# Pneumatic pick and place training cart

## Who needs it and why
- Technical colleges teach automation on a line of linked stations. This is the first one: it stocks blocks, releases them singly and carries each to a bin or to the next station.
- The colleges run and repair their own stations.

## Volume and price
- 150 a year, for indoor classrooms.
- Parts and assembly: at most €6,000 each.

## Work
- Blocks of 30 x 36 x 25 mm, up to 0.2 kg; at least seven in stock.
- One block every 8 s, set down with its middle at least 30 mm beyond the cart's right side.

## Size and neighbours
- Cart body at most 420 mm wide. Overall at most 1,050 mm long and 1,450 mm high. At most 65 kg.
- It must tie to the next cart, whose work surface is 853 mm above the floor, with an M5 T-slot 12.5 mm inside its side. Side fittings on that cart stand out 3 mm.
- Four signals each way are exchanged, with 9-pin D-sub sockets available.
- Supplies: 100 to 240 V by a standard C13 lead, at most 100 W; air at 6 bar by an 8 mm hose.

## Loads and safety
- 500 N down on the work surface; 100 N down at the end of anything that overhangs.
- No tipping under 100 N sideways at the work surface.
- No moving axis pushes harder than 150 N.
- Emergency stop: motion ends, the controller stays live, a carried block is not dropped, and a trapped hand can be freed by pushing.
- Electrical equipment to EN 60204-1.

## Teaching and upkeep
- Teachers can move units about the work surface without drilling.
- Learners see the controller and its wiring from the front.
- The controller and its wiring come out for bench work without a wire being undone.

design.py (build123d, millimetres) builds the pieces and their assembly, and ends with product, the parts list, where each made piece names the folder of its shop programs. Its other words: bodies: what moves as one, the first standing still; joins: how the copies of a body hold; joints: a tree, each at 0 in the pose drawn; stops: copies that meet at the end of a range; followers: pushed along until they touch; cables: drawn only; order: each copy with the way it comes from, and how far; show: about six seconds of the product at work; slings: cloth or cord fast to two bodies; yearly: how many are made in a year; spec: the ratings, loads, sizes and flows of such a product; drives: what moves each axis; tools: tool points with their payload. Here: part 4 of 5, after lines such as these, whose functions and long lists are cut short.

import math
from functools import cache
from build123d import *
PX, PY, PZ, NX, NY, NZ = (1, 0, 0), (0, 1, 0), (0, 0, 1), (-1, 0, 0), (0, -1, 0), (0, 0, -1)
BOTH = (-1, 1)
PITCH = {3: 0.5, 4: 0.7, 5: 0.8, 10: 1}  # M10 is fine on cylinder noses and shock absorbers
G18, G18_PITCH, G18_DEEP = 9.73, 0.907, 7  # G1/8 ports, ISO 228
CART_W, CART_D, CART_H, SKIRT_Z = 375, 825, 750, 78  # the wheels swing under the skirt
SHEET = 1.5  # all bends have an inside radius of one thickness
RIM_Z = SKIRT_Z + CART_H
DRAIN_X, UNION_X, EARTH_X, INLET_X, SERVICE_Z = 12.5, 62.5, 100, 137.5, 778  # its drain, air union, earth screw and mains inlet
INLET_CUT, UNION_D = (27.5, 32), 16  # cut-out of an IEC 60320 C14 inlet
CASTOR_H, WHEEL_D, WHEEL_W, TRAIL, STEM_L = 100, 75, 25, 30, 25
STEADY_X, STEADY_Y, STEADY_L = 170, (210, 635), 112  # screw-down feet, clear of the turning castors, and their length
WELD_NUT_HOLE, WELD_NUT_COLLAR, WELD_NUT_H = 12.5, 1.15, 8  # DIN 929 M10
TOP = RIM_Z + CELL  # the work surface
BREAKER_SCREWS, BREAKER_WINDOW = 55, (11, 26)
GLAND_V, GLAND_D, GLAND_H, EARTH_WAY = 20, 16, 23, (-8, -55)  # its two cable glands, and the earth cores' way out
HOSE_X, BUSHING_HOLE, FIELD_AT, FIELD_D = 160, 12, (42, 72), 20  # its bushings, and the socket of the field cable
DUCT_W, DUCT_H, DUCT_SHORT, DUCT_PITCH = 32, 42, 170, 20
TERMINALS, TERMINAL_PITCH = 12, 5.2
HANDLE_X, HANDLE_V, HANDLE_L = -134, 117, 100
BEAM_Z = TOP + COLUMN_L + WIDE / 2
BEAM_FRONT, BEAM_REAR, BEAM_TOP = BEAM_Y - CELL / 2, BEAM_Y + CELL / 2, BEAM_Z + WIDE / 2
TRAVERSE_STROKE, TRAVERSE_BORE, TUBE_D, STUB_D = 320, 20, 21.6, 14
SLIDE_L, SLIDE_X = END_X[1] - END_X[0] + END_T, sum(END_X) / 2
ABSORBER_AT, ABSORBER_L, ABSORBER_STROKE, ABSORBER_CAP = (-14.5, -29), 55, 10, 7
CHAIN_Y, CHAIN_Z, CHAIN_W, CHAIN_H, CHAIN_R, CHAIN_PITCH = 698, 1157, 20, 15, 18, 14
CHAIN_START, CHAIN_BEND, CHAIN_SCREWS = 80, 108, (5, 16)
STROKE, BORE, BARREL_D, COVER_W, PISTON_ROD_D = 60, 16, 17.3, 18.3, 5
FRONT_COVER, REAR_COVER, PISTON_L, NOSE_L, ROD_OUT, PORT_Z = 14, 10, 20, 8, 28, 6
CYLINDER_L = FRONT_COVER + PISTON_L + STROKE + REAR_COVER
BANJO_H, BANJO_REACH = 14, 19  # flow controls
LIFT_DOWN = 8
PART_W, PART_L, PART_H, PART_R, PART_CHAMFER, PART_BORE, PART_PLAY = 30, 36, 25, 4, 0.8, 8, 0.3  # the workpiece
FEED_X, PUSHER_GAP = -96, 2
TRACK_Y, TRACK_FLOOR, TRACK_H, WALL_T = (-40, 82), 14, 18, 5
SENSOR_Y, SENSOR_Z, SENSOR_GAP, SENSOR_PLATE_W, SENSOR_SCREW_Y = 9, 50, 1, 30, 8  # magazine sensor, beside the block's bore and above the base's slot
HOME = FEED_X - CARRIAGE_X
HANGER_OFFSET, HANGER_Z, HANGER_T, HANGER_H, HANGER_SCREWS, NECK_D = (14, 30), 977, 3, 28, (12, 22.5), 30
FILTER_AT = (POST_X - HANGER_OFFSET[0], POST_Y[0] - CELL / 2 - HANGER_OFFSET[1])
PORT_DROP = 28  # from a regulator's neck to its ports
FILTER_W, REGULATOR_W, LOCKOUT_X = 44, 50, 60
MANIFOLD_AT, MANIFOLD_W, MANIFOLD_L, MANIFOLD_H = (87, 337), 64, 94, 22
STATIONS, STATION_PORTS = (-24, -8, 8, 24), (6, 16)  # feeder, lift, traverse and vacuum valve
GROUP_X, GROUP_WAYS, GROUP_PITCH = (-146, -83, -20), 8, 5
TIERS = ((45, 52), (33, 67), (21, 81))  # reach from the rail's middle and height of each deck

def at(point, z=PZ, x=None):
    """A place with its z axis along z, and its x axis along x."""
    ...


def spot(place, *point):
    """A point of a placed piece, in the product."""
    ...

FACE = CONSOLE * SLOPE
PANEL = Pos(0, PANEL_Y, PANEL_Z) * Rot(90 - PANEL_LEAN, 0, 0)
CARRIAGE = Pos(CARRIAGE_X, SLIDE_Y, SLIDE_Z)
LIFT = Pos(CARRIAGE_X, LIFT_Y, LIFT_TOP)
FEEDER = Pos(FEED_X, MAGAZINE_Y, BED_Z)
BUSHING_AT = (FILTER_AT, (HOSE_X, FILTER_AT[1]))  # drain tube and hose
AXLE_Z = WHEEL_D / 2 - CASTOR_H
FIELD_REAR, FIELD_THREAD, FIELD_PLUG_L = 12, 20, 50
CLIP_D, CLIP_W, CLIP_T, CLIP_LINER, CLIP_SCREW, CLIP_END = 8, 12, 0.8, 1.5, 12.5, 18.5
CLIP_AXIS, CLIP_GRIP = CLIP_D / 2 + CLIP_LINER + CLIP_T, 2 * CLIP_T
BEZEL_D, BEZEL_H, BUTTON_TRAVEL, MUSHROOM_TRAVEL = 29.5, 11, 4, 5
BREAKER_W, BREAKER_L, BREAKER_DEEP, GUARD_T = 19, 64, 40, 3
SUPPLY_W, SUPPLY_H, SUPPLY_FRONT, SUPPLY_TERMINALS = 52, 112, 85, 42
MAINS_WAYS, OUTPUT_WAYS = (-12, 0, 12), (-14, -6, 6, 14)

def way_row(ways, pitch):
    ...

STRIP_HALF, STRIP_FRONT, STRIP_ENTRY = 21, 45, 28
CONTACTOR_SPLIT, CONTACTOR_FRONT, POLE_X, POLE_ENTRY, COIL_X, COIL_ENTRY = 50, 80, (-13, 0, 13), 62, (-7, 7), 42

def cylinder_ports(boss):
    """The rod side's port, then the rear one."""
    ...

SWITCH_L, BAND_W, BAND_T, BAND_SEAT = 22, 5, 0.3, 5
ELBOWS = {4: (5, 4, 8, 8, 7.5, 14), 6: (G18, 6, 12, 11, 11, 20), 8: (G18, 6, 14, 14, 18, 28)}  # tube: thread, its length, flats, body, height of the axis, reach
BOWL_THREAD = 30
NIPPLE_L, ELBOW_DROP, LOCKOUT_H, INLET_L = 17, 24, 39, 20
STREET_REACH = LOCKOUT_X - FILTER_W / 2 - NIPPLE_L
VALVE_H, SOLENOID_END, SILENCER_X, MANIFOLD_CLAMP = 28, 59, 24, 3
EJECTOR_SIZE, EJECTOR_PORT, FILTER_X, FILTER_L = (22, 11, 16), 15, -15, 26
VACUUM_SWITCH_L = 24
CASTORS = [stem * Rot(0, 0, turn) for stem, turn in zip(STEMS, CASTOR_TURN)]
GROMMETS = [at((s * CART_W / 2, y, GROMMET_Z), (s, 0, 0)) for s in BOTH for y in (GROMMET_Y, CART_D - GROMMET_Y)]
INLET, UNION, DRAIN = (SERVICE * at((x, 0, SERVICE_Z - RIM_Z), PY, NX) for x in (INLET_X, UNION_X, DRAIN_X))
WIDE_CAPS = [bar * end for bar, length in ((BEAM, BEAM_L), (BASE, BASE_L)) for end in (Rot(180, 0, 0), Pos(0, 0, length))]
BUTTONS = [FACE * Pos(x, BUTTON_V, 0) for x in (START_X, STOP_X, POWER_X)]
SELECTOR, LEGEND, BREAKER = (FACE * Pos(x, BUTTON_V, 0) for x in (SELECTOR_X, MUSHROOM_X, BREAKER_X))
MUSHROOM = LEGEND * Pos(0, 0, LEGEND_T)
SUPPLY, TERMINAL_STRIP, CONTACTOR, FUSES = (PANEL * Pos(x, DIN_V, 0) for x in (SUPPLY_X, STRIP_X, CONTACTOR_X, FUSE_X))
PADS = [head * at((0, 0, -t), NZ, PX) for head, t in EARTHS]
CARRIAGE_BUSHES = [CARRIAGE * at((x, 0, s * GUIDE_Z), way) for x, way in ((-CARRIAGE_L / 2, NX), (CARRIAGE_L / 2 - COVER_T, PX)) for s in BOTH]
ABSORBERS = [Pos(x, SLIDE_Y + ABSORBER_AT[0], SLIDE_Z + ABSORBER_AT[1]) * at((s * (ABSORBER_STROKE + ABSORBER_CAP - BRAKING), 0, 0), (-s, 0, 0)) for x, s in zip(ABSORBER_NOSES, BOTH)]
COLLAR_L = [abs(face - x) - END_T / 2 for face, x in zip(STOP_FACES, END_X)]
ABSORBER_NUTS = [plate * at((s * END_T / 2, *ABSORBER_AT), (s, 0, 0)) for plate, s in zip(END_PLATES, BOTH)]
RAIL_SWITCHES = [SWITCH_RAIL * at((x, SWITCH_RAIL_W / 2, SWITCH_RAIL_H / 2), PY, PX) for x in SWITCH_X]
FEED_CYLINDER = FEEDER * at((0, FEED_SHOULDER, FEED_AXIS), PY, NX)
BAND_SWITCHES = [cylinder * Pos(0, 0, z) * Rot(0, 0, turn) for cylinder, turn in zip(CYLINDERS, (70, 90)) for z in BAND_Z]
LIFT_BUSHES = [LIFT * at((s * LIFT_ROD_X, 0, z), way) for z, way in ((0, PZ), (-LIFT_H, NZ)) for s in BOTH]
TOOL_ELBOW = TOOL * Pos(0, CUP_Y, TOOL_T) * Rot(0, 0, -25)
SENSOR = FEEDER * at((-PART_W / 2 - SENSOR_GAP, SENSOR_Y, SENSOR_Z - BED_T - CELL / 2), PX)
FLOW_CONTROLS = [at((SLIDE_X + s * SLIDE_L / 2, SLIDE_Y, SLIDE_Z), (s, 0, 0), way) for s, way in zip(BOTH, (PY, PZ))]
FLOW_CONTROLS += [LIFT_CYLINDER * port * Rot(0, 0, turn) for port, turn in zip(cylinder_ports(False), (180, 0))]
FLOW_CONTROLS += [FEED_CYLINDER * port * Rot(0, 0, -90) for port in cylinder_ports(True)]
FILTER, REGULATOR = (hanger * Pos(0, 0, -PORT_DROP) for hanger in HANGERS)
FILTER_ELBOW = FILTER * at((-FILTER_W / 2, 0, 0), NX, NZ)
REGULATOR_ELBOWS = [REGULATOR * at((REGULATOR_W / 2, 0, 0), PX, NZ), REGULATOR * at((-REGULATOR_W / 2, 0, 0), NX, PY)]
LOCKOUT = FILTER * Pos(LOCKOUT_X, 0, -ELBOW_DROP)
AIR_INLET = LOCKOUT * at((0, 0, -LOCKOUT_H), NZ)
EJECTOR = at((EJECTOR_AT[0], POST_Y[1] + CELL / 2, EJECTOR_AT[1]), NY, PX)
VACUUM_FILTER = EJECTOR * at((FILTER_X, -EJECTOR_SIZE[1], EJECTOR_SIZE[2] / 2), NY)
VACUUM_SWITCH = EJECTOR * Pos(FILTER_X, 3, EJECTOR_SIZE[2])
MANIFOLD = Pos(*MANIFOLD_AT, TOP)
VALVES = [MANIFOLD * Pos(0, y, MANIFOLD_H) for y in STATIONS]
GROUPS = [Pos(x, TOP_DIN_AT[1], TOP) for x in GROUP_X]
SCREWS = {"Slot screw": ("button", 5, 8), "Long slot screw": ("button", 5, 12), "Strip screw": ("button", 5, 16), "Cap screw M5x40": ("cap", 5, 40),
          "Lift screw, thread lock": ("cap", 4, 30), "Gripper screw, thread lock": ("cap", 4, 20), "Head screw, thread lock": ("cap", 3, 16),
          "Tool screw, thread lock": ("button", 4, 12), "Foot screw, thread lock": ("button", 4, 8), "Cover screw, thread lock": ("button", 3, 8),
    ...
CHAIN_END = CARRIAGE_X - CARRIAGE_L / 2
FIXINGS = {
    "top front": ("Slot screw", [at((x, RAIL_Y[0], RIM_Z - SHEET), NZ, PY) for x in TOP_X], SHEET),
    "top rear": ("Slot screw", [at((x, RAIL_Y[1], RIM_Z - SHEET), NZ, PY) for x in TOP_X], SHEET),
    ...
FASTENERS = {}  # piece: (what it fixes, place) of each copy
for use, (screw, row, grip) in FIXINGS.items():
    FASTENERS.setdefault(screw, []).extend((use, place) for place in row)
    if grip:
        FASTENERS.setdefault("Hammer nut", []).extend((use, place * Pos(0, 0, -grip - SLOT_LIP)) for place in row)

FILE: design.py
# ---------------------------------------------------------------- The product

CART_GREY, BLUE, RED, BLACK = "#c9c8c3 paint", "#0f74d6 paint", "#8e1620 paint", "#1b1b1d paint"
ALUMINIUM, STEEL, STAINLESS, NICKEL = "anodised aluminium", "zinc steel", "stainless steel", "nickel"
BLACK_PLASTIC, WHITE_PLASTIC, DUCT_GREY, PLC_GREY = "#18181a plastic", "#e6e5df plastic", "#83868f plastic", "#6d7683 plastic"
GREEN, YELLOW, RED_PLASTIC, RUBBER = "#5da565 plastic", "#f2c618 plastic", "#d8262c plastic", "black rubber"
DC01, S235, S355 = "steel DC01", "mild steel S235", "structural steel S355"
SHEET_ALLOY, BAR_ALLOY, PROFILE_ALLOY = "aluminium 5052-H32", "aluminium 6061-T6", "aluminium 6063-T6"

MADE = [(DC01, CART_GREY, "Side panel", "Post channel", "Floor pan", "Shelf", "Top rail", "Castor channel", "Foot channel", "Service plate", "Rear panel"),
        (DC01, BLUE, "Console shell", "Right cheek", "Left cheek", "PLC panel"),
        (S235, BLUE, "Panel stand"),
        (S355, RED, "Joining plate"),
        (S355, STEEL, "Regulator hanger"),
        (DC01, BLACK, "Coupler link", "Gap cover"),
        (DC01, STEEL, "Carriage cover", "Cylinder foot"),
        (SHEET_ALLOY, ALUMINIUM, "Wide bracket", "Narrow bracket", "Arm plate", "Arm strap", "Warning plate", "Sensor plate", "Magazine wall"),
        (SHEET_ALLOY, RED, "Lift adapter", "Feeder bed", "Ejector plate"),
        (SHEET_ALLOY, BLACK, "Chain trough"),
        (PROFILE_ALLOY, ALUMINIUM, "Top profile", "Column", "Beam", "Side arm", "Post", "Feeder base", "Feeder leg", "Switch rail"),
        (PROFILE_ALLOY, BLACK, "Front strip"),
        (BAR_ALLOY, ALUMINIUM, "End plate", "Carriage", "Lift block", "Tool plate", "Gripper block", "Track", "Magazine frame", "Workpiece"),
        (BAR_ALLOY, BLACK, "Lift head"),
        ("hardened shaft steel", "polished steel", "Traverse guide rod", "Lift guide rod"),
        ("stainless steel 303", STAINLESS, "Rod extension", "Magazine rod"),
        ("acetal (POM)", WHITE_PLASTIC, "Pusher"),
        ("acetal (POM)", BLACK_PLASTIC, "Guide strip", "Friction collar"),
        ("ABS V0", BLACK_PLASTIC, "Switch housing"),
        ("FR4", "green plastic", "Link board")]


def made(name, material, finish, **more):
    return {"folder": name.lower().replace(" ", "_"), "material": material, "finish": finish, **more}


def bought(name, material, finish, grams, *threads, **more):
    return {"bought": name, "material": material, "finish": finish, "grams": grams, **({"threads": list(threads)} if threads else {}), **more}


def thread(male, d, pitch, z0, z1, place=Location()):
    return {"male": male, "d": d, "pitch": pitch, "from": spot(place, 0, 0, z0), "to": spot(place, 0, 0, z1)}


def port(place):
    return thread(False, G18, G18_PITCH, 0, -G18_DEEP - 1, place)


def m5_port(place, depth=4.5):
    return thread(False, 5, PITCH[5], 0, -depth, place)


def standard(kind, d, length):
    norm = {"cap": "ISO4762 M", "button": "ISO7380 M", "sunk": "ISO10642 M", "tapping": "TAPPING "}[kind]
    return {"bought": f"{norm}{d}x{length}", "finish": STEEL if kind == "tapping" else "blackened steel"}


def cylinder_pieces(axis, boss):
    name = f"round air cylinder, double acting, bore {BORE}, stroke {STROKE}, magnetic piston, {'both ends threaded' if boss else 'axial rear port'}"
    noses = [thread(True, 10, 1, 0, NOSE_L)] + [thread(True, 10, 1, -CYLINDER_L, -CYLINDER_L - NOSE_L)] * boss
    return {f"{axis} cylinder barrel": bought(name, STAINLESS, STAINLESS, 48, *noses, *map(m5_port, cylinder_ports(boss))),
            f"{axis} piston rod": bought(name, STAINLESS, "chrome", 22, thread(True, PISTON_ROD_D, PITCH[5], ROD_OUT, ROD_OUT - 18)),
            f"{axis} piston seal": bought(name, "rubber NBR", RUBBER, 0.4),
            f"{axis} piston magnet": bought(name, "ferrite", "blackened steel", 2.5),
            f"{axis} wear band": bought(name, "PTFE", WHITE_PLASTIC, 0.4),
            f"{axis} rod bush": bought(name, "sintered bronze", "bronze", 1.3),
            f"{axis} rod seal": bought(name, "rubber NBR", RUBBER, 0.2)}


def elbow(tube, grams):
    d, long = ELBOWS[tube][:2]
    size, pitch = ("M5", PITCH[5]) if d == 5 else ("G1/8", G18_PITCH)
    return bought(f"push-in elbow {size} for tube {tube}, swivelling", "PBT", BLACK_PLASTIC, grams, thread(True, d, pitch, 0, -long))


CASTOR = "swivel castor, rubber wheel 75 x 25, stem M10 x 25, 60 kg, the front pair with brake"
PUSH_BUTTON = "industrial push button 22 mm, momentary, flush"
SELECTOR_SWITCH = "panel selector switch 22 mm, 3 positions, maintained"
EMERGENCY_STOP = "emergency stop button 22 mm, 40 mm head, twist release"
MAIN_SWITCH = "toggle circuit breaker, 2 poles, 250 V 3 A, as main switch"
CPU, IO_MODULE = "modular PLC processor with display, 24 V 10 W, Ethernet", "PLC module, 16 inputs and 16 outputs 24 V 0.5 A, 2 W, with front connector"
PSU, CONTACTOR_UNIT = "rail power supply, 100-240 V to 24 V 100 W, with terminal cover, IP20", "contactor, 3 poles, 9 A, coil 24 V 4 W"
RODLESS = f"rodless air cylinder, magnetically coupled, bore {TRAVERSE_BORE}, stroke {TRAVERSE_STROKE}"
ABSORBER = "hydraulic shock absorber M10 x 1, stroke 10, 3 J, with return spring"
VACUUM_CUP = "vacuum suction cup 20 mm, flat, nitrile, M5 male, 11 N"
FLOW_CONTROL = "one-way flow control M5 for tube 4, meter-out"
FILTER_UNIT, REGULATOR_UNIT = "filter regulator G1/8, 5 um, 0.5-4 bar, cannot be set higher, with built-in gauge", "pressure regulator G1/8, 0.5-8.5 bar"
GAUGE_UNIT, LOCKOUT_UNIT = "pressure gauge 42 mm, 0-10 bar, G1/8 at the rear", "lock-out slide valve 3/2, G1/8, detented, exhausting"
VALVE_UNIT = "valve manifold with four double solenoid valves, 24 V 1 W (two 5/3 exhaust centre, one 5/3 pressure centre, one 5/2), and two silencers"
FIELD_UNIT, GLAND = "circular panel socket M20, 19 poles, keyed, 60 V 3 A", "cable gland M16 x 1.5, cable 4.5 to 10 mm, nylon"
TERMINAL_UNIT, CLIP = "twelve rail terminal blocks 2.5 mm2 with three jumpers", "rubber-lined steel cable clip for 8 mm, with one hole for M5"
BARREL_THREAD = thread(True, 22, 1.5, 0, -14)
NECK = thread(True, NECK_D, 1.5, PORT_DROP, PORT_DROP + 12)
SPIGOT = thread(True, G18, G18_PITCH, 0, -G18_DEEP)

PIECES = {
    **{name: made(name, material, finish) for material, finish, *names in MADE for name in names},
    **{name: standard(*size) for name, size in SCREWS.items()},
    "Button screw M4x12": {"bought": "ISO7380 M4x12", "finish": STEEL},  # the earth screws are plated bright, so that they conduct
    "Set screw, thread lock": {"bought": "ISO4026 M5x8"},
    "Earth nut": {"bought": "ISO4032 M4"},
    "Rod lock nut": {"bought": "ISO4035 M5"},
    "Dowel": {"bought": "ISO2338 3x12"},
    "O-ring": {"bought": "ORING 6x1.5"},
    "Switch magnet": {"bought": "MAGNET 6x3"},
    "Standoff": {"bought": "STANDOFF M3x8"},
    "Hammer nut": bought("hammer nut with retaining spring, slot 6, M5, steel", "steel", STEEL, 1, thread(False, 5, PITCH[5], 1.3, -3.1)),
    "Thumb screw": bought("knurled thumb screw M5 x 8, with collar, head 20 x 11.5", "steel", "blackened steel", 15, thread(True, 5, PITCH[5], 0, -8)),
    "Weld nut": bought("hexagon weld nut M10, DIN 929", "steel", CART_GREY, 10, thread(False, 10, 1.5, -WELD_NUT_COLLAR, WELD_NUT_H)),
    "Square nut": bought("thin square nut M3, DIN 562", "steel", STEEL, 0.3, thread(False, 3, PITCH[3], 0, -1.8)),
    "Nose nut": bought("cylinder mounting nut M10 x 1, 14 across flats", "steel", "blackened steel", 3, thread(False, 10, 1, 0, 4)),
    "Union nut": bought("bulkhead nut M16 x 1.5, 19 across flats", "brass", NICKEL, 5, thread(False, UNION_D, 1.5, 0, 5)),
    "Sensor nut": bought("sensor nut M8 x 1", "brass", NICKEL, 3, thread(False, 8, 1, 0, 4)),
    "Earth washer": bought("toothed lock washer M4, DIN 6798 A", "steel", STEEL, 0.2),
    "Earth lug": bought("crimp ring terminal M4", "copper", "tin", 1),
    "Wide end cap": bought("end cap for profile 25 x 75, ribbed peg", "PA6", BLACK_PLASTIC, 7),
    "Square end cap": bought("end cap for profile 25 x 25, ribbed peg", "PA6", BLACK_PLASTIC, 2),
    "Castor head": bought(CASTOR, "steel", STEEL, 70, thread(True, 10, 1.5, 0, STEM_L)),
    "Castor fork": bought(CASTOR, "steel", STEEL, 150),
    "Castor wheel": bought(CASTOR, "PP", "#242427 plastic", 110),
    "Castor brake": bought(CASTOR, "steel", STEEL, 25),
    "Levelling foot": bought("levelling foot M10 x 90, pad 30, 17 across flats", "steel", STEEL, 130, thread(True, 10, 1.5, 22, STEADY_L)),
    "Grommet": bought("snap-in cable bushing for a hole of 64", "TPE", BLACK_PLASTIC, 19),
    "Mains inlet": bought("IEC appliance inlet C14, 10 A, with fuse, snap-in, 1.5 mm panel", "PA6", BLACK_PLASTIC, 18),
    "Inlet boot": bought("insulating boot for an appliance inlet", "TPE", BLACK_PLASTIC, 9),
    "Hose bushing": bought("rubber grommet for a hole of 12, bore 8.5, sheet 1.5", "rubber NBR", RUBBER, 0.6),
    "Field socket": bought(FIELD_UNIT, "brass", NICKEL, 30, thread(True, FIELD_D, 1, 0, -FIELD_THREAD)),
    "Field socket nut": bought("panel nut M20 x 1, 24 across flats", "brass", NICKEL, 4, thread(False, FIELD_D, 1, 0, 3)),
    "Field plug": bought("circular cable plug M20, 19 poles, keyed, 60 V 3 A, with cord grip", "brass", NICKEL, 55, thread(False, FIELD_D, 1, 0, -8)),
    "Cable gland": bought(GLAND, "PA6", BLACK_PLASTIC, 7, thread(True, GLAND_D, 1.5, 0, -8)),
    "Gland nut": bought("lock nut M16 x 1.5, nylon, 19 across flats", "PA6", BLACK_PLASTIC, 0.5, thread(False, GLAND_D, 1.5, 0, 4)),
    "Clip band": bought(CLIP, "steel", STEEL, 5),
    "Clip liner": bought(CLIP, "rubber", RUBBER, 1),
    "Air union": bought("bulkhead push-in union for tube 8", "brass", NICKEL, 38, thread(True, UNION_D, 1.5, 0, -22)),
    "Rubber foot": bought("rubber foot 20 x 10, bored", "rubber", RUBBER, 3),
    "Foot bush": bought("spacer sleeve 7 x 4.3 x 10", "steel", STEEL, 2),

    "Push button body": bought(PUSH_BUTTON, "PA6", BLACK_PLASTIC, 14, BARREL_THREAD),
    "Start button": bought(PUSH_BUTTON, "PC", "#0f8a3e plastic", 3),
    "Stop button": bought(PUSH_BUTTON, "PC", RED_PLASTIC, 3),
    "Power button": bought(PUSH_BUTTON, "PC", "#c5c8cc plastic", 3),
    "Selector body": bought(SELECTOR_SWITCH, "PA6", BLACK_PLASTIC, 14, BARREL_THREAD),
    "Selector handle": bought(SELECTOR_SWITCH, "PA6", BLACK_PLASTIC, 7),
    "Emergency stop body": bought(EMERGENCY_STOP, "PA6", BLACK_PLASTIC, 16, BARREL_THREAD),
    "Emergency stop head": bought(EMERGENCY_STOP, "PA6", "#e2473c plastic", 20),
    "Legend disc": bought("yellow legend disc 80 for a 22 mm control", "PVC", "#f1cf5c plastic", 6),
    "Ring nut": bought("ring nut M22 x 1.5 for panel controls", "PA6", BLACK_PLASTIC, 2, thread(False, 22, 1.5, 0, 5)),
    "Contact block": bought("clip-on holder with two switch contact blocks, 24 V 3 A", "PA6", "#3a3c40 plastic", 28),
    "Main switch body": bought(MAIN_SWITCH, "PBT", BLACK_PLASTIC, 70, *[thread(False, 3, PITCH[3], -SHEET, -SHEET - 8, Pos(0, s * BREAKER_SCREWS / 2)) for s in BOTH],
                               thread(False, 3, PITCH[3], -BREAKER_DEEP, 9 - BREAKER_DEEP)),
    "Main switch toggle": bought(MAIN_SWITCH, "PBT", BLACK_PLASTIC, 2),
    "Switch guard": bought("padlock guard for a toggle breaker", "PA6", "#b01c26 plastic", 9),
    "Four-pole header": bought("board header, 4 poles, pitch 5.08, upright, 12 A", "PA6", GREEN, 2),
    "Four-pole plug": bought("screw terminal plug, 4 poles, pitch 5.08", "PA6", "#7cc08a plastic", 8),
    "Seven-pole header": bought("board header, 7 poles, pitch 5.08, upright, 12 A", "PA6", GREEN, 3),
    "Seven-pole plug": bought("screw terminal plug, 7 poles, pitch 5.08", "PA6", "#7cc08a plastic", 17),
    "Harness header": bought("board header, 10 poles, pitch 5.08, upright, 12 A", "PA6", GREEN, 4),
    "Harness plug": bought("screw terminal plug, 10 poles, pitch 5.08", "PA6", GREEN, 18),
    "D-sub socket": bought("D-sub socket, 9 ways, upright, with jack posts", "steel", NICKEL, 7),

    "Panel handle": bought("bow handle 100, M4", "steel", "chrome", 42, *[thread(False, 4, PITCH[4], 0, 10, Pos(0, s * HANDLE_L / 2)) for s in BOTH]),
    "Level duct": bought("slotted wiring duct 32 x 42, cut to 312", "PVC", DUCT_GREY, 58),
    "Level duct lid": bought("lid of wiring duct 32, cut to 312", "PVC", DUCT_GREY, 27),
    "Upright duct": bought("slotted wiring duct 32 x 42, cut to 170", "PVC", DUCT_GREY, 32),
    "Upright duct lid": bought("lid of wiring duct 32, cut to 170", "PVC", DUCT_GREY, 15),
    "Top duct": bought("slotted wiring duct 42 x 38, cut to 210", "PVC", DUCT_GREY, 45),
    "Top duct lid": bought("lid of wiring duct 42, cut to 210", "PVC", DUCT_GREY, 23),
    "Panel DIN rail": bought("DIN rail 35 x 7.5, EN 60715, cut to 240", "steel", STEEL, 88),
    "Top DIN rail": bought("DIN rail 35 x 7.5, EN 60715, cut to 190", "steel", STEEL, 70),
    "PLC rail": bought("mounting rail of the PLC, cut to 192", "aluminium", ALUMINIUM, 350),
    "PLC processor": bought(CPU, "PC", PLC_GREY, 405),
    "PLC display": bought(CPU, "PC", "#15191c plastic", 5),
    "PLC module": bought(IO_MODULE, "PC", PLC_GREY, 280),
    "Module label": bought(IO_MODULE, "PC", "#b5d9de plastic", 2),
    "Power supply": bought(PSU, "aluminium", "aluminium", 520),
    "Supply terminals": bought(PSU, "PA6", BLACK_PLASTIC, 12),
    "Terminal cover": bought(PSU, "PC V0", "clear", 2),
    "Output terminals": bought(PSU, "PA6", "#a7a8a6 plastic", 12),
    "Mains connector": bought("touch-proof panel connector, 3 poles with leading earth, keyed, 250 V 16 A", "PA6 V0", WHITE_PLASTIC, 18),
    "Mains plug": bought("touch-proof cable plug, 3 poles with leading earth, keyed, 250 V 16 A, with cord grip", "PA6 V0", WHITE_PLASTIC, 22),
    "Terminal strip": bought(TERMINAL_UNIT, "PA6", "#c4c4c0 plastic", 96),
    "Five-way jumper": bought(TERMINAL_UNIT, "PA6", RED_PLASTIC, 3),
    "Two-way jumper": bought(TERMINAL_UNIT, "PA6", RED_PLASTIC, 1.5),
    "Contactor coil": bought(CONTACTOR_UNIT, "PA6", BLACK_PLASTIC, 330),
    "Contactor head": bought(CONTACTOR_UNIT, "PA6", WHITE_PLASTIC, 110),
    "Fuse holder": bought("rail fuse holder, 2 poles, with fuses 5 x 20, 2 A", "PA6", BLACK_PLASTIC, 60),
    "Terminal group": bought("eight triple-deck rail terminal blocks 2.5 mm2, the two lower decks bridged", "PA6", GREEN, 150),

    "Traverse cylinder tube": bought(RODLESS, STAINLESS, STAINLESS, 240, *[m5_port(at((0, 0, s * SLIDE_L / 2), (0, 0, s)), 6) for s in BOTH]),
    "Traverse piston": bought(RODLESS, "aluminium", "aluminium", 28),
    "Inner coupling magnet": bought(RODLESS, "neodymium", NICKEL, 11),
    "Traverse piston seal": bought(RODLESS, "rubber NBR", RUBBER, 0.5),
    "Traverse slider": bought(RODLESS, "aluminium", BLACK, 44),
    "Outer coupling magnet": bought(RODLESS, "neodymium", NICKEL, 13),
    "Carriage bush": bought("wrapped composite bush 12 x 14 x 12", "steel", "bronze", 4),
    "Lift bush": bought("wrapped composite bush 8 x 10 x 12", "steel", "bronze", 2.5),
    "Shock absorber body": bought(ABSORBER, "steel", "blackened steel", 24, thread(True, 10, 1, 0, -ABSORBER_L)),
    "Shock absorber plunger": bought(ABSORBER, "steel", "blackened steel", 3),
    "Short stop collar": bought("stop collar M10 x 1, 9 long", "steel", "blackened steel", 5, thread(False, 10, 1, 0, COLLAR_L[0])),
    "Long stop collar": bought("stop collar M10 x 1, 32 long", "steel", "blackened steel", 19, thread(False, 10, 1, 0, COLLAR_L[1])),
    "Traverse reed switch": bought("reed position switch 24 V, for a rail, with lead", "PA6", BLACK_PLASTIC, 6),
    "Cylinder reed switch": bought("reed position switch 24 V, for round cylinders, with lead", "PA6", BLACK_PLASTIC, 6),
    "Switch band": bought("mounting band clip for a bore of 16", STAINLESS, STAINLESS, 1, flexible=True),
    "Cable chain": bought("cable chain 15 x 20, bend radius 18, with end brackets and tie combs", "PA6", BLACK_PLASTIC, 42, flexible=True),
    **cylinder_pieces("Lift", False),
    **cylinder_pieces("Feeder", True),
    "Suction cup fitting": bought(VACUUM_CUP, "brass", NICKEL, 2, thread(True, 5, PITCH[5], 0, 4.5)),
    "Suction cup": bought(VACUUM_CUP, "rubber NBR", RUBBER, 1, flexible=True),
    "Flow control stud": bought(FLOW_CONTROL, "brass", NICKEL, 7, thread(True, 5, PITCH[5], 0, -4)),
    "Flow control banjo": bought(FLOW_CONTROL, "PBT", BLACK_PLASTIC, 2),
    "Tool elbow": elbow(4, 4),
    "Regulator elbow": elbow(6, 12),
    "Supply elbow": elbow(8, 16),
    "Magazine sensor": bought("capacitive proximity sensor M8, 24 V, PNP, with lead", STAINLESS, STAINLESS, 14, thread(True, 8, 1, 0, -32)),

    "Filter regulator body": bought(FILTER_UNIT, "aluminium", "#e6e5df paint", 170, NECK, thread(False, BOWL_THREAD, 1.5, -29, -22), *[port(at((s * FILTER_W / 2, 0, 0), (s, 0, 0))) for s in BOTH]),
    "Filter bowl": bought(FILTER_UNIT, "PC", "#cfd2d6 plastic", 25, thread(True, BOWL_THREAD, 1.5, -29, -23)),
    "Filter regulator knob": bought(FILTER_UNIT, "acetal (POM)", "#a7a8a6 plastic", 12),
    "Regulator body": bought(REGULATOR_UNIT, "aluminium", "#e6e5df paint", 190, NECK, *[port(at(p, way)) for p, way in (((REGULATOR_W / 2, 0, 0), PX), ((-REGULATOR_W / 2, 0, 0), NX), ((0, 1 - REGULATOR_W / 2, 0), NY))]),
    "Regulator knob": bought(REGULATOR_UNIT, "acetal (POM)", "#a7a8a6 plastic", 12),
    "Regulator nut": bought("regulator panel nut M30 x 1.5", "acetal (POM)", WHITE_PLASTIC, 9, thread(False, NECK_D, 1.5, PORT_DROP + HANGER_T, PORT_DROP + 12)),
    "Gauge case": bought(GAUGE_UNIT, "steel", BLACK, 60, SPIGOT),
    "Gauge dial": bought(GAUGE_UNIT, "aluminium", "white paint", 2),
    "Gauge pointer": bought(GAUGE_UNIT, "aluminium", BLACK, 0.2),
    "Nipple": bought("hexagon nipple G1/8", "brass", "brass", 17, SPIGOT, thread(True, G18, G18_PITCH, NIPPLE_L, NIPPLE_L + G18_DEEP)),
    "Street elbow": bought("street elbow G1/8", "brass", NICKEL, 45, port(at((-STREET_REACH, 0, 0), NX)), thread(True, G18, G18_PITCH, -ELBOW_DROP, -ELBOW_DROP - G18_DEEP)),
    "Lock-out valve body": bought(LOCKOUT_UNIT, "aluminium", "#c8c8c6 paint", 110, port(Location()), port(at((0, 0, -LOCKOUT_H), NZ))),
    "Lock-out valve slide": bought(LOCKOUT_UNIT, "acetal (POM)", YELLOW, 12),
    "Inlet fitting": bought("straight push-in fitting G1/8 for tube 8", "brass", "brass", 18, SPIGOT),
    "Valve manifold": bought(VALVE_UNIT, "aluminium", BLACK, 280),
    "Valve": bought(VALVE_UNIT, "aluminium", "#2b2c2f paint", 55),
    "Double solenoid": bought(VALVE_UNIT, "PBT", BLACK_PLASTIC, 40),
    "Blanking plug": bought("blanking plug for a push-in fitting 6", "PBT", BLACK_PLASTIC, 1),
    "Vacuum ejector": bought("vacuum ejector, nozzle 0.7, with silencer", "brass", "brass", 60, m5_port(at((FILTER_X, -EJECTOR_SIZE[1], EJECTOR_SIZE[2] / 2), NY), 5), m5_port(Pos(FILTER_X, 3, EJECTOR_SIZE[2]), 5)),
    "Vacuum filter": bought("in-line vacuum filter M5 for tube 4", "PC", "#cfd2d6 plastic", 5, thread(True, 5, PITCH[5], 0, -4)),
    "Vacuum switch": bought("vacuum switch M5, 24 V, adjustable, with lead", "PBT", BLACK_PLASTIC, 12, thread(True, 5, PITCH[5], 0, -4)),
}


def copies(piece, *numbers):
    return [f"{piece}-{n}" for n in numbers]


def ones(*pieces):
    return [f"{piece}-1" for piece in pieces]


def fixing(use, piece=None):
    """The names and places of the screws, or of the hammer nuts, of one fixing."""
    piece = piece or FIXINGS[use][0]
    return [(f"{piece}-{i}", place) for i, (what, place) in enumerate(FASTENERS[piece], 1) if what == use]


def screws_of(*uses):
    return [name for use in uses for name, _ in fixing(use)]


def out(place, way=PZ):
    """A direction of a placed piece, in the product."""
    return tuple(round(b - a, 6) for a, b in zip(spot(place, 0, 0, 0), spot(place, *way)))


def put(names, way, travel):
    return {"put": [names] if isinstance(names, str) else names, "from": way, "travel": travel}


def along(names, *moves):
    return {"put": [names] if isinstance(names, str) else names, "path": list(moves)}


def each_in(piece, places, travel, first=1):
    """Each copy comes in along its own axis."""
    ways = {}
    for i, place in enumerate(places, first):
        ways.setdefault(out(place), []).append(f"{piece}-{i}")
    return [put(names, way, travel) for way, names in ways.items()]


def nuts_in(*uses):
    """Each hammer nut drops into its slot and makes a quarter turn."""
    return [{**put(name, out(place), 8), "turn": {"at": spot(place, 0, 0, 0), "axis": out(place), "angle": 90}} for use in uses for name, place in fixing(use, "Hammer nut")]


def screws_in(*uses, then=()):
    """then: the rest of their way out, where they lie inside the cart."""
    steps = []
    for use in uses:
        ways, length = {}, SCREWS.get(FIXINGS[use][0], (16,))[-1]
        for name, place in fixing(use):
            ways.setdefault(out(place), []).append(name)
        steps += [along(names, [(length + 2) * c for c in way], *then) if then else put(names, way, length + 30) for way, names in ways.items()]
    return steps


def group(name, way, travel, *steps):
    return [{"group": name, "steps": list(steps)}, put(f"@{name}", way, travel)]


def first(*names):
    return {"put": list(names)}


def earthing(use, n, then=()):
    stack = (f"washer-{n}", f"nut-{n}", f"lug-{n}", f"washer-{n + 4}", f"nut-{n + 4}")
    return [*screws_in(use), *[along(f"Earth {part}", [14 * c for c in out(PADS[n - 1])], *then) for part in stack]]


def flow_control(n):
    return put([f"Flow control stud-{n}", f"Flow control banjo-{n}"], out(FLOW_CONTROLS[n - 1]), 8)


def strapped(*numbers):
    return [put(copies("Cylinder reed switch", *numbers), out(BAND_SWITCHES[numbers[0] - 1], PY), 30), {"put": copies("Switch band", *numbers), "in_place": "wound"}]


def cylinder_parts(axis):
    return ones(*(f"{axis} {part}" for part in ("cylinder barrel", "rod bush", "rod seal"))), ones(*(f"{axis} {part}" for part in ("piston rod", "piston seal", "piston magnet", "wear band")))


FOUR, FIVE, SIX = range(1, 5), range(1, 6), range(1, 7)
FRONT, INWARD, UP_PANEL = out(FACE), out(FACE, NZ), out(PANEL)
FROM_INSIDE = [(0, 0, -40), (0, -CART_D, 0)]
LIFT_BARREL, LIFT_PISTON = cylinder_parts("Lift")
FEED_BARREL, FEED_PISTON = cylinder_parts("Feeder")
COUPLING = ones("Traverse piston", "Traverse slider") + copies("Inner coupling magnet", *FOUR) + copies("Outer coupling magnet", *FOUR) + copies("Traverse piston seal", 1, 2)
CASTOR_FORKS = [[f"Castor fork-{n}"] + [f"Castor brake-{n}"] * (n < 3) for n in FOUR]
CONTROLS = {"start": ("Push button body-1", "Start button-1", BUTTONS[0]), "stop": ("Push button body-2", "Stop button-1", BUTTONS[1]),
            "output power": ("Push button body-3", "Power button-1", BUTTONS[2]), "selector": ("Selector body-1", "Selector handle-1", SELECTOR),
            "emergency stop": ("Emergency stop body-1", "Emergency stop head-1", MUSHROOM)}

ORDER = [
    first("Side panel-1"), put(copies("Post channel", 1, 2), NX, 30),
    put("Floor pan-1", NX, 30), put("Shelf-1", NX, 30), put(copies("Top rail", 1, 2), NX, 30),
    put("Service plate-1", NX, 30), *group("left side", NX, 30, first("Side panel-2"), put(copies("Post channel", 3, 4), PX, 30)),
    *[step for n in (1, 2) for step in group(f"castor channel {n}", NZ, 60, first(f"Castor channel-{n}"), put(copies("Weld nut", 2 * n - 1, 2 * n), PZ, 20))],
    *[step for n in (1, 2) for step in group(f"foot channel {n}", NZ, 60, first(f"Foot channel-{n}"), put(copies("Weld nut", 2 * n + 3, 2 * n + 4), PZ, 20))],
    *[put([f"Castor head-{n}", *CASTOR_FORKS[n - 1], f"Castor wheel-{n}"], NZ, 60) for n in FOUR],  # their stems are screwed in with thread lock
    put(copies("Levelling foot", *FOUR), NZ, 60),
    *each_in("Grommet", GROMMETS, 20),
    put("Mains inlet-1", PY, 40), along("Inlet boot-1", (0, -30, 0), (0, 0, -70), (0, 120, 0)), put(copies("Air union", 1, 2), PY, 30), along(copies("Union nut", 1, 2), (0, -24, 0), (0, 0, -70), (0, 60, 0)),
    *earthing("cart earth", 1, [(0, -10, 0), (0, 0, -70), (0, 60, 0)]),
    *group("work surface", PZ, 40, first("Top profile-1"), *[put(name, PZ, 30) for name in copies("Top profile", 2, 3, 4, 5)],
           put("Front strip-1", NY, 20), *screws_in("front strip"), *nuts_in("top front", "top rear", "clips", "gap cover"),
           *[put([f"Clip band-{n}", f"Clip liner-{n}"], NZ, 20) for n in SIX], *screws_in("clips"),
           *group("gap cover", NZ, 40, first("Gap cover-1"), put(copies("Hose bushing", 1, 2), PZ, 10), put("Field socket-1", PZ, 25), put("Field socket nut-1", NZ, 25)), *screws_in("gap cover")),
    *screws_in("top front", then=FROM_INSIDE), *screws_in("top rear", then=[(0, 0, -120), (0, 120, 0)]),
    *nuts_in("post foot"), put(copies("Post", 1, 2), PZ, 20),
    *nuts_in("post"), put(copies("Narrow bracket", 2, 3, 4, 5), PZ, 160), *screws_in("post foot", "post"),

    put(copies("Rubber foot", *FOUR), PZ, 20), put(copies("Foot bush", *FOUR), PZ, 20),
    *group("PLC panel", NY, 330,
           first("PLC panel-1"), put(copies("Panel stand", 1, 2), (0, 1, -1), 30),
           put("Panel handle-1", UP_PANEL, 20), *screws_in("handle"), *earthing("panel earth", 2),
           put(copies("Level duct", 1, 2, 3) + copies("Upright duct", 1, 2) + ones("Panel DIN rail", "PLC rail"), UP_PANEL, 50), put("Mains connector-1", UP_PANEL, 50),
           *screws_in("ducts", "device rails", "mains connector"),
           put(ones("PLC processor", "PLC display"), UP_PANEL, 50), *[put([f"PLC module-{n}", f"Module label-{n}"], UP_PANEL, 80) for n in (1, 2, 3)],
           put(ones("Power supply", "Supply terminals", "Terminal cover", "Output terminals"), UP_PANEL, 50), put(ones("Terminal strip", "Two-way jumper") + copies("Five-way jumper", 1, 2), UP_PANEL, 90),
           put(ones("Contactor coil", "Contactor head"), UP_PANEL, 90), put("Fuse holder-1", UP_PANEL, 90),
           put(copies("Level duct lid", 1, 2, 3) + copies("Upright duct lid", 1, 2), UP_PANEL, 60)),
    *screws_in("stands", then=[(0, 0, -20), (0, -330, 0)]),

    along("Field plug-1", (0, 0, -12), (0, -150, 0)),
    *group("rear panel", PY, 60, first("Rear panel-1"), *earthing("rear earth", 4)), *screws_in("rear panel"),

    put(ones("Right cheek", "Left cheek"), NY, 60), *screws_in("cheeks", then=[(0, -150, 0)]),
    *group("console", FRONT, 140,
           first("Console shell-1"), put(copies("Standoff", *SIX), PZ, 12),
           *group("link board", NZ, 30, first("Link board-1"), put(copies("Four-pole header", 1, 2) + ["Seven-pole header-1"] + copies("D-sub socket", 1, 2), PZ, 10), put("Harness header-1", NZ, 10)),
           *screws_in("board"), put(copies("Four-pole plug", 1, 2) + ["Seven-pole plug-1"], PZ, 15), put("Harness plug-1", NZ, 15),
           *earthing("console earth", 3),
           put("Legend disc-1", FRONT, 10), *[put([body, cap], FRONT, 25) for body, cap, _ in CONTROLS.values()], put(copies("Ring nut", *FIVE), INWARD, 20),
           put(copies("Contact block", *FIVE), INWARD, 20), put(ones("Main switch body", "Main switch toggle"), INWARD, 20), put("Switch guard-1", FRONT, 20), *screws_in("breaker"),
           *group("switch housing", INWARD, 25, first("Switch housing-1"), put(copies("Gland nut", 1, 2), FRONT, 50), put(copies("Cable gland", 1, 2), INWARD, 12)), *screws_in("switch housing")),
    *screws_in("console nose", "console brow"), along("Mains plug-1", [30 * c for c in UP_PANEL], (0, -10, -45), (0, -200, 0)),

    *nuts_in("column foot"), put("Column-1", PZ, 20), *nuts_in("column"), put(copies("Wide bracket", 1, 2), PZ, 240), *screws_in("column foot", "column"),
    *group("side arm", PX, 20, first("Side arm-1"), *nuts_in("arm bracket", "arm plate"), put("Narrow bracket-1", NZ, 20), put("Arm plate-1", NY, 20),
           *screws_in("arm bracket", "arm plate"), put("Square end cap-1", PX, 12))[:1],
    *nuts_in("arm"), put("@side arm", PX, 20), *screws_in("arm"), *nuts_in("strap", "arm strap"), put("Arm strap-1", PY, 20), *screws_in("strap", "arm strap"),
    put("Beam-1", PZ, 20), *each_in("Wide end cap", WIDE_CAPS[:2], 12), *nuts_in("joining plate", "trough", "warning plate", "slide"),
    put("Joining plate-1", PY, 20), *screws_in("joining plate"), put("Chain trough-1", PY, 20), *screws_in("trough"),
    put("Warning plate-1", PZ, 20), *screws_in("warning plate"),

    *group("traverse", NY, 30,
           first("Carriage-1"), *each_in("Carriage bush", CARRIAGE_BUSHES, 16), put("Switch magnet-1", PZ, 8), put(copies("Dowel", 1, 2), NY, 10),
           put(["Traverse cylinder tube-1", *COUPLING], PX, 110), put("Carriage cover-1", PX, 370), *screws_in("cover"),
           put(copies("Traverse guide rod", 1, 2), PX, 110), put("End plate-1", NX, 25), put("End plate-2", PX, 25), *screws_in("rods"),
           *[step for n, collar in ((1, "Short stop collar-1"), (2, "Long stop collar-1")) for step in (
               put(collar, NY, 30),
               put([f"Shock absorber body-{n}", f"Shock absorber plunger-{n}"], out(ABSORBERS[n - 1], NZ), 70), put(f"Nose nut-{n}", out(ABSORBER_NUTS[n - 1]), 25))],
           flow_control(1), flow_control(2),
           *group("switch rail", PZ, 20, first("Switch rail-1"), put("Square nut-1", NX, 60), put("Square nut-2", PX, 90),
                  put(copies("Traverse reed switch", 1, 2), PY, 10), *screws_in("rail switches")), *screws_in("switch rail")),
    *screws_in("slide"),

    *nuts_in("leg foot"), put(copies("Feeder leg", 1, 2), PZ, 20), *nuts_in("leg"), put(copies("Wide bracket", 3, 4), PZ, 70), *screws_in("leg foot", "leg"),

    *group("feeder", NX, 120,
           first("Feeder base-1"), *each_in("Wide end cap", WIDE_CAPS[2:], 12, 3), put("Feeder bed-1", PZ, 10), put("Track-1", PZ, 10), *screws_in("track"),
           *group("feed cylinder", PZ, 30, first(*FEED_BARREL, *FEED_PISTON), put("Cylinder foot-1", PY, 40), put("Cylinder foot-2", NY, 20),
                  put("Nose nut-3", PY, 35), put("Nose nut-4", NY, 15), put("Rod lock nut-2", PY, 20)),
           *screws_in("cylinder feet"), *strapped(3, 4), flow_control(5), flow_control(6), along("Pusher-1", (0, 55, 0), (0, 0, 40)),
           *nuts_in("sensor plate"),
           *group("sensor", NX, 30, first("Magazine sensor-1"), put("Sensor nut-1", PX, 25), put("Sensor plate-1", NX, 25), put("Sensor nut-2", NX, 25)), *screws_in("sensor plate")),
    *screws_in("feeder"),

    along("Lift adapter-1", (0, -8, 0), (0, 0, 160)),
    *group("lift", NY, 30,
           first("Lift block-1"), *each_in("Lift bush", LIFT_BUSHES, 16),
           put("Friction collar-1", NZ, 20), *screws_in("friction collar"), put("Square nut-3", PY, 20), *screws_in("friction clamp"),
           *group("lift cylinder", PZ, 90, first(*LIFT_BARREL, *LIFT_PISTON), put("Lift head-1", NZ, 90), put("Nose nut-5", NZ, 90)), *screws_in("lift head"),
           *strapped(1, 2), put("Rod lock nut-1", NZ, 20), put("Rod extension-1", NZ, 20),
           *group("tool", NZ, 215, first("Tool plate-1"), put(copies("Lift guide rod", 1, 2), PZ, 10), put("Tool elbow-1", PZ, 10)),
           *screws_in("tool plate"),
           *group("gripper", NZ, 20, first("Gripper block-1"), put("O-ring-1", PZ, 5), put(ones("Suction cup fitting", "Suction cup"), NZ, 20)), *screws_in("gripper"),
           flow_control(3), flow_control(4))[:1],
    along("@lift", (0, -5, 0), (250, 0, 0), (0, -60, 0)), *screws_in("lift"),
    put("Cable chain-1", PY, 50), *screws_in("chain foot", "chain head"),

    *group("cage", NX, 20, first("Magazine frame-1"), put(copies("Magazine rod", *FOUR), PZ, 12), put("Magazine frame-2", PZ, 12))[:1],
    *group("magazine", PX, 120, first("Magazine wall-1"), put("@cage", NX, 20), *screws_in("frames"), put("Guide strip-1", NY, 20), *screws_in("guide strip")),
    *screws_in("magazine"), put("Workpiece-1", PZ, 215),

    *nuts_in("manifold", "top rail", "top duct", "coupler"),
    put(["Valve manifold-1", *copies("Valve", *FOUR), *copies("Double solenoid", *FOUR)], PZ, 20), put("Blanking plug-1", NX, 20),
    put(ones("Top DIN rail", "Top duct") + copies("Coupler link", 1, 2), PZ, 20),
    *screws_in("manifold", "top rail", "top duct", "coupler"), put(copies("Terminal group", 1, 2, 3), PZ, 20), put("Top duct lid-1", PZ, 20),
    *nuts_in("hanger", "ejector plate"), put(copies("Square end cap", 2, 3), PZ, 12),
    *group("ejector", NX, 120, first("Ejector plate-1"), put("Vacuum ejector-1", NY, 20), *screws_in("ejector"), put("Vacuum filter-1", NZ, 10), put("Vacuum switch-1", NY, 10))[:1],
    put("@ejector", PY, 10), *screws_in("ejector plate"),
    put(copies("Regulator hanger", 1, 2), NY, 20), *screws_in("hanger"),
    *group("filter regulator", NY, 50, first("Filter regulator body-1", "Filter bowl-1", "Filter regulator knob-1"), put("Regulator nut-1", PZ, 45), put("Supply elbow-1", NX, 12),
           put("Nipple-1", PX, 12), put("Street elbow-1", PX, 12), put(ones("Lock-out valve body", "Lock-out valve slide"), NZ, 12), put("Inlet fitting-1", NZ, 12)),
    *group("regulator", NY, 50, first("Regulator body-1"), put("Regulator nut-2", PZ, 15), put("Regulator knob-1", PZ, 15), *each_in("Regulator elbow", REGULATOR_ELBOWS, 12),
           put(ones("Gauge case", "Gauge dial", "Gauge pointer"), NY, 12)),
]

JOINS = [
    *[[f"Post channel-{n}", f"Side panel-{(n + 1) // 2}", "weld"] for n in FOUR],
    *[[a, b, "weld"] for a in copies("Side panel", 1, 2) for b in ones("Floor pan", "Shelf") + copies("Top rail", 1, 2)],
    *[["Floor pan-1", channel, "weld"] for channel in copies("Castor channel", 1, 2) + copies("Foot channel", 1, 2)],
    *[[f"Weld nut-{n}", f"Castor channel-{(n + 1) // 2}", "weld"] for n in FOUR],
    *[[f"Weld nut-{n + 4}", f"Foot channel-{(n + 1) // 2}", "weld"] for n in FOUR],
    *[[stand, "PLC panel-1", "weld"] for stand in copies("Panel stand", 1, 2)],
    *[[f"Grommet-{n}", f"Side panel-{2 if n < 3 else 1}", "snap"] for n in FOUR],
    *[["Service plate-1", post, "weld"] for post in copies("Post channel", 2, 3)],
    *[[bushing, "Gap cover-1", "snap"] for bushing in copies("Hose bushing", 1, 2)],
    ["Mains inlet-1", "Service plate-1", "snap"],
    ["Mains plug-1", "Mains connector-1", "press"],  # contact springs and a latch hold it
    ["Inlet boot-1", "Mains inlet-1", "press"],
    ["Blanking plug-1", "Valve manifold-1", "press"],  # the fitting's collet holds it against the air
    *[[cap, bar, "press"] for cap, bar in zip(copies("Wide end cap", *FOUR) + copies("Square end cap", 1, 2, 3), ones("Beam", "Beam", "Feeder base", "Feeder base", "Side arm") + copies("Post", 1, 2))],
    *[[standoff, "Console shell-1", "press"] for standoff in copies("Standoff", *SIX)],
    *[[part, "Link board-1", "solder"] for part in copies("Four-pole header", 1, 2) + copies("D-sub socket", 1, 2) + ones("Seven-pole header", "Harness header")],
    *[[name.format("plug"), name.format("header"), "press"] for name in ("Four-pole {}-1", "Four-pole {}-2", "Seven-pole {}-1", "Harness {}-1")],  # contact springs and a latch hold them
    *[[f"Contact block-{n}", body, "clamp"] for n, (body, _, _) in enumerate(CONTROLS.values(), 1)],
    *[[f"{duct} lid-{n}", f"{duct}-{n}", "snap"] for duct, count in (("Level duct", 3), ("Upright duct", 2), ("Top duct", 1)) for n in range(1, count + 1)],
    *[[unit, "PLC rail-1", "snap"] for unit in ["PLC processor-1", *copies("PLC module", 1, 2, 3)]],  # hooked on, with a captive screw below
    *[[unit, "Panel DIN rail-1", "snap"] for unit in ones("Power supply", "Terminal strip", "Contactor coil", "Fuse holder")],
    *[[unit, "Top DIN rail-1", "snap"] for unit in copies("Terminal group", 1, 2, 3)],
    *[[part, "Carriage-1", "press"] for part in copies("Carriage bush", *FOUR) + copies("Dowel", 1, 2)],  # the dowels are m6 in H7, drawn at their nominal size
    *[[bush, "Lift block-1", "press"] for bush in copies("Lift bush", *FOUR)],
    ["Switch magnet-1", "Carriage-1", "glue"],
    *[[f"Switch band-{n}", held, "clamp"] for n in FOUR for held in (f"Cylinder reed switch-{n}", f"{'Lift' if n < 3 else 'Feeder'} cylinder barrel-1")],
    *[[f"Flow control banjo-{n}", f"Flow control stud-{n}", "press"] for n in SIX],  # a banjo swivels on two seals, and the needle is set and locked by its nut
    *[[f"{unit} knob-1", f"{unit} body-1", "press"] for unit in ("Filter regulator", "Regulator")],  # a knob is pulled up to turn, and pushed down to lock
    *[[part, "Gauge dial-1", "press"] for part in ones("Gauge pointer", "Gauge case")],
]

BODIES = {
    "frame": ["Side panel-1"],
    "carriage": ones("Carriage", "Carriage cover", "Switch magnet", "Lift adapter", "Lift block", "Lift head", "Friction collar") + COUPLING + LIFT_BARREL + copies("Carriage bush", *FOUR)
    + copies("Lift bush", *FOUR) + copies("Dowel", 1, 2) + copies("Cylinder reed switch", 1, 2) + copies("Switch band", 1, 2) + copies("Flow control stud", 3, 4) + copies("Flow control banjo", 3, 4)
    + ["Nose nut-5", "Square nut-3"] + screws_of("cover", "lift", "lift head", "friction collar", "friction clamp", "chain head"),
    "tool": ones("Rod lock nut", "Rod extension", "Tool plate", "Gripper block", "O-ring", "Suction cup fitting", "Suction cup", "Tool elbow") + LIFT_PISTON
    + copies("Lift guide rod", 1, 2) + screws_of("tool plate", "gripper"),
    "pusher": ["Pusher-1", "Rod lock nut-2", *FEED_PISTON],
    "workpiece": ["Workpiece-1"],
    "left absorber": ["Shock absorber plunger-1"],
    "right absorber": ["Shock absorber plunger-2"],
    **{name: [cap] for name, (_, cap, _) in CONTROLS.items()},
    "main switch": ["Main switch toggle-1"],
    "air valve": ["Lock-out valve slide-1"],
    **{f"castor {n}": CASTOR_FORKS[n - 1] for n in FOUR},
    **{f"wheel {n}": [f"Castor wheel-{n}"] for n in FOUR},
}


def joint(name, kind, on, place, axis=PZ, moves=None, **more):
    return {"name": name, "type": kind, "on": on, "moves": moves or name, "at": spot(place, 0, 0, 0), "axis": out(place, axis), **more}


FEED = STROKE - PUSHER_GAP  # the pusher drives the workpiece ahead of it, from the stack into the nest
TRAVERSE_RANGE, LIFT_RANGE = (HOME, HOME + TRAVERSE_STROKE), (-LIFT_DOWN, STROKE - LIFT_DOWN)
JOINTS = [
    joint("traverse", "slide", "frame", CARRIAGE, PX, "carriage", range=TRAVERSE_RANGE),
    joint("lift", "slide", "carriage", LIFT, PZ, "tool", range=LIFT_RANGE),
    joint("feeder", "slide", "frame", FEED_CYLINDER, PZ, "pusher", range=(0, STROKE), after={"workpiece": FEED}),
    joint("workpiece", "slide", "frame", FEEDER * Pos(0, 0, TRACK_FLOOR), PY, range=(0, FEED + PART_PLAY), lifts_off=True, holds_by="load"),
    *[joint(f"{side} absorber", "slide", "frame", place, range=(-ABSORBER_STROKE, 0)) for side, place in zip(("left", "right"), ABSORBERS)],
    *[joint(name, "slide", "frame", CONTROLS[name][2], range=(-travel, 0), holds_by=CONTROLS[name][:2])
      for name, travel in (("start", BUTTON_TRAVEL), ("stop", BUTTON_TRAVEL), ("output power", BUTTON_TRAVEL), ("emergency stop", MUSHROOM_TRAVEL))],
    joint("selector", "hinge", "frame", SELECTOR, range=(-45, 45), holds_by=CONTROLS["selector"][:2]),
    joint("main switch", "hinge", "frame", BREAKER * Pos(0, 0, -6), PX, range=(-44, 0), holds_by=ones("Main switch body", "Main switch toggle")),
    joint("air valve", "slide", "frame", LOCKOUT * Pos(0, 0, -24), NY, range=(0, 9), holds_by=ones("Lock-out valve body", "Lock-out valve slide")),
    *[joint(f"castor {n}", "hinge", "frame", place) for n, place in enumerate(CASTORS, 1)],
    *[joint(f"wheel {n}", "hinge", f"castor {n}", place * Pos(TRAIL, 0, AXLE_Z), PY) for n, place in enumerate(CASTORS, 1)],
]

PRESSURE = 0.4  # N/mm2 as set, and the most that the filter regulator lets through


def cylinder_drive(axis, by, d, speed, rod=0):
    """The lift raises its load on the rod's side of the piston."""
    area = math.pi * (d ** 2 - rod ** 2) / 4
    return {"joint": axis, "by": ones(*by), "rated": int(PRESSURE * area), "peak": int(PRESSURE * area), "speed": speed}


# ---------------------------------------------------------------- Tubes and wires

BEND = 3.6  # bend radius, in diameters
CORE, MAINS_CORE, SENSOR_LEAD = 1.5, 2, 2.5
BLACK_WIRE, WHITE_WIRE, RED_WIRE, ORANGE_WIRE = BLACK_PLASTIC, WHITE_PLASTIC, RED_PLASTIC, "#e8762a plastic"
BLUE_WIRE, YELLOW_WIRE, EARTH_WIRE, TUBE_YELLOW = "#2456b8 plastic", "#d9c04a plastic", "#3f9d5a plastic", "#f0bd1c plastic"


def cable(d, finish, *corners, **moving):
    """A run through corners on the frame, and on through those of moving bodies. A fourth number is a corner's own radius."""
    through = []
    for body, row in {"frame": corners, **moving}.items():
        row = [p for p, q in zip(row, [*row[1:], None]) if p != q]
        points = [Vector(*p[:3]) for p in row]
        ways = [(b - a).normalized() for a, b in zip(points, points[1:])]
        marks = [(points[0], ways[0])]
        for corner, p, a, b in zip(row[1:], points[1:], ways, ways[1:]):
            reach = (corner[3] if len(corner) > 3 else BEND * d) * math.tan(math.radians(a.get_angle(b)) / 2)
            marks += [(p - a * reach, a), (p + b * reach, b)]
        for p, way in marks + [(points[-1], ways[-1])]:
            if not through or math.dist(through[-1][1], tuple(p)) > 1:
                through.append([body, [round(c, 2) for c in p], [round(c, 4) for c in way]])
    return {"d": d, "finish": finish, "through": through}


def on(place, *points):
    return [spot(place, *p) for p in points]


def elbow_mouth(place, tube, free):
    """From inside the socket to the first corner."""
    high, reach = ELBOWS[tube][4:]
    return on(place, (reach / 2, 0, high), (reach + free, 0, high))


def banjo_mouth(n, free):
    return on(FLOW_CONTROLS[n], (BANJO_REACH / 2, 0, BANJO_H), (BANJO_REACH + free, 0, BANJO_H))


def valve_mouth(station, upper, free):
    return on(MANIFOLD, *[(-MANIFOLD_W / 2 - x, STATIONS[station], STATION_PORTS[upper]) for x in (-6, free)])


def deck(group_n, way, tier, side, free):
    """Into a terminal on the work surface: side -1 faces the duct, 1 the machine."""
    reach, high = TIERS[tier]
    return on(GROUPS[group_n], *[(way_row(GROUP_WAYS, GROUP_PITCH)[way], side * (reach + y), high - 9) for y in (-3, free)])


def riser(lane, y=BEAM_REAR + 12):
    """Along the work surface, up behind the column, and out to its left behind the beam."""
    x, behind = 50 - 4.5 * lane, 105 - 4.5 * lane
    return [(x, 490, TOP + 3), (x, 700, TOP + 3), (behind, 724, TOP + 25), (behind, y, BEAM_Z - 55), (x, y, BEAM_Z + 5)], x


def through_chain(lane, across, outward):
    """The corners on the frame, and the first one on the carriage."""
    y, r, middle = CHAIN_Y + across, CHAIN_R + outward, CHAIN_Z + CHAIN_R
    foot, x = riser(lane, y)
    return foot + [(x, y, middle - r), (CHAIN_BEND + r, y, middle - r, r), (CHAIN_BEND + r, y, middle + r, r), (CHAIN_BEND, y, middle + r)], (CHAIN_END + 20, y, middle + r)


def over_beam(lane, y):
    foot, x = riser(lane)
    return foot + [(x, foot[-1][1], BEAM_TOP + 5), (x, y, BEAM_TOP + 5)]


def chained(d, finish, start, lane, across, outward, loop, *end, **moving):
    frame, head = through_chain(lane, across, outward)
    return cable(d, finish, *start, *frame, carriage=[head, (CHAIN_END - loop, *head[1:]), *end], **moving)


def under_top(x, z):
    """From the service plate through two clips, and down again under the front rail."""
    return [(x, 725, z), (x, 665, RIM_Z - CLIP_AXIS), (x, 235, RIM_Z - CLIP_AXIS), (x, 180, 785)]


AIR = [
    cable(CLIP_D, RUBBER, spot(UNION, 0, 0, -12), *under_top(UNION_X, SERVICE_Z), (*BUSHING_AT[1], 785), (*BUSHING_AT[1], RIM_Z + 13, 25), (*spot(AIR_INLET, 0, 0, 31), 25), spot(AIR_INLET, 0, 0, 10)),
    cable(CLIP_D, RUBBER, spot(DRAIN, 0, 0, -12), *under_top(DRAIN_X, SERVICE_Z), (*FILTER_AT, 785), spot(FILTER, 0, 0, -94)),  # the filter's drain
    cable(8, TUBE_YELLOW, *elbow_mouth(FILTER_ELBOW, 8, 57), *on(MANIFOLD, (0, -110, MANIFOLD_H / 2), (0, 6 - MANIFOLD_L / 2, MANIFOLD_H / 2))),
    cable(6, TUBE_YELLOW, *valve_mouth(3, 1, 28), (27, 361, 915), (115, 361, 909), *elbow_mouth(REGULATOR_ELBOWS[0], 6, 21)[::-1]),
    cable(6, TUBE_YELLOW, *elbow_mouth(REGULATOR_ELBOWS[1], 6, 27)[:1], (*elbow_mouth(REGULATOR_ELBOWS[1], 6, 27)[1], 20), spot(EJECTOR, EJECTOR_PORT, 8, EJECTOR_SIZE[2] / 2)),
    cable(4, TUBE_YELLOW, *valve_mouth(0, 1, 35), (-5, 318, 938), *banjo_mouth(5, 50)[::-1]),
    cable(4, TUBE_YELLOW, *valve_mouth(0, 0, 45), (-12, 326, 938), (-28, 380, 988), *banjo_mouth(4, 25)[::-1]),
    cable(4, TUBE_YELLOW, *valve_mouth(2, 1, 36), (19, 400, 861), *over_beam(3, 662), (160, 668, 1173), (285, 672, 1189), *banjo_mouth(1, 36)[::-1]),
    cable(4, TUBE_YELLOW, *valve_mouth(2, 0, 41), *riser(4, BEAM_REAR + 8)[0], *banjo_mouth(0, 34)[::-1]),
    chained(4, TUBE_YELLOW, [*valve_mouth(1, 1, 46), (9, 420, 863)], 1, 4.5, 2.5, 17, (-134, 703, 1235), (-55, 706, 1273), *banjo_mouth(3, 25)[::-1]),
    chained(4, TUBE_YELLOW, [*valve_mouth(1, 0, 51), (4, 440, 859)], 2, 0, 2.5, 17, (-134, 698, 1230), (-57, 699, 1267), (-50, 580, 1270), *banjo_mouth(2, 50)[::-1]),
    chained(4, TUBE_YELLOW, on(VACUUM_FILTER, (0, 0, FILTER_L - 6), (0, 0, 49)), 0, -4.5, 2.5, 17, (-134, 694, 1225), (-60, 693, 1262), (-50, 576, 1264), (-77, 567, 1228), (-77, 567, 1163),
            tool=[(-54, 563, 1058), *elbow_mouth(TOOL_ELBOW, 4, 20)[::-1]]),
]


def switch_lead(n, free):
    return on(BAND_SWITCHES[n], *[(0, BARREL_D / 2 + 4, -SWITCH_L / 2 - z) for z in (0, free)])


def from_inputs(way, *corners):
    return [*deck(0, way, 2, 1, 40 + 3 * way), *corners]


COILS = [(station, 2 * s) for station in range(4) for s in BOTH]  # each coil's valve, and its place on the plug
# A lead is drawn to its signal terminal; its other cores fan out there to the two supply decks
SENSOR_LEADS = [
    cable(SENSOR_LEAD, BLACK_WIRE, *from_inputs(0, (-160, 295, 856), (-162, 520 + SENSOR_Y, 856)), *on(SENSOR, (0, 0, -48), (0, 0, -38))),
    cable(SENSOR_LEAD, BLACK_WIRE, *from_inputs(1, (-48, 325, 928), (-48, 369, 961)), *switch_lead(2, 9)[::-1]),
    cable(SENSOR_LEAD, BLACK_WIRE, *from_inputs(2, (-52, 329, 925), (-52, 412, 961)), *switch_lead(3, 14)[::-1]),
    cable(SENSOR_LEAD, BLACK_WIRE, *from_inputs(3, (-20, 340, 898)), *on(VACUUM_SWITCH, (0, 0, VACUUM_SWITCH_L + 25), (0, 0, VACUUM_SWITCH_L))),
    cable(SENSOR_LEAD, BLACK_WIRE, *from_inputs(4, (-14, 350, 856)), *over_beam(7, 668), (-20, 668, 1163), (-45, 660, 1176), *on(RAIL_SWITCHES[0], (32, 0, 3), (13, 0, 3))),
    cable(SENSOR_LEAD, BLACK_WIRE, *from_inputs(5, (-18, 354, 856)), *over_beam(8, 658), (110, 658, 1163), (140, 657, 1176), *on(RAIL_SWITCHES[1], (-50, 0, 3), (-13, 0, 3))),
    chained(SENSOR_LEAD, BLACK_WIRE, from_inputs(6, (-22, 358, 856)), 5, 2, -3, 11, (-126, 690, 1241), (-124, 580, 1253), *switch_lead(0, 16)[::-1]),
    chained(SENSOR_LEAD, BLACK_WIRE, from_inputs(7, (-26, 362, 856)), 6, -2, -3, 11, (-128, 686, 1235), (-126, 590, 1249), (-120, 576, 1217), *switch_lead(1, 14)[::-1]),
    *[cable(SENSOR_LEAD, BLACK_WIRE, *on(VALVES[station], (SOLENOID_END + 3, y, 7), (SOLENOID_END + 13 + 3 * n, y, 7)), (155 + 3 * n, 270 - 3 * n, 875), (40, 268 - 3 * n, 877), *deck(2, 7 - n, 2, 1, 42 + 3 * n)[::-1])
      for n, (station, y) in enumerate(COILS)],
    *[cable(CORE, finish, *deck(n, 7, tier, 1, 10), *deck(n + 1, 0, tier, 1, 10)[::-1]) for n in (0, 1) for tier, finish in ((0, BLACK_WIRE), (1, RED_WIRE))],
]


# A terminal on the PLC panel or in the console is (the level duct that serves it, the duct's side that faces it, the slot that it takes, its corners up to that duct)
def beside(x):
    return DUCT_PITCH * round(x / DUCT_PITCH)


def rail_terminal(unit, x, side, inside, outside, w):
    """On the upper row; side 1 is above."""
    return 1 + (side > 0), -side, beside(spot(unit, x, 0, 0)[0]), on(unit, (x, side * inside, w), (x, side * outside, w))


def supply(n, side):
    return rail_terminal(SUPPLY, (OUTPUT_WAYS if side > 0 else MAINS_WAYS)[n], side, SUPPLY_TERMINALS + 4, SUPPLY_H / 2 + 8, SUPPLY_FRONT + 1.5)


def strip(n, side):
    return rail_terminal(TERMINAL_STRIP, way_row(TERMINALS, TERMINAL_PITCH)[n], side, STRIP_HALF - 4, STRIP_HALF + 14, STRIP_ENTRY)


def pole(n, side):
    return rail_terminal(CONTACTOR, POLE_X[n], side, 26, 50, POLE_ENTRY)


def coil(n):
    return rail_terminal(CONTACTOR, COIL_X[n], 1, 36, 52, COIL_ENTRY)


def fuse(n, side):
    return rail_terminal(FUSES, 15 * n - 7.5, side, 25, 42, 24)


IN, OUT, PLUS, OUT_PLUS, MINUS = 0, 16, 32, 33, 39  # every module's front connector: 16 inputs, 16 outputs, 24 V of module and inputs, 24 V of the outputs, 0 V
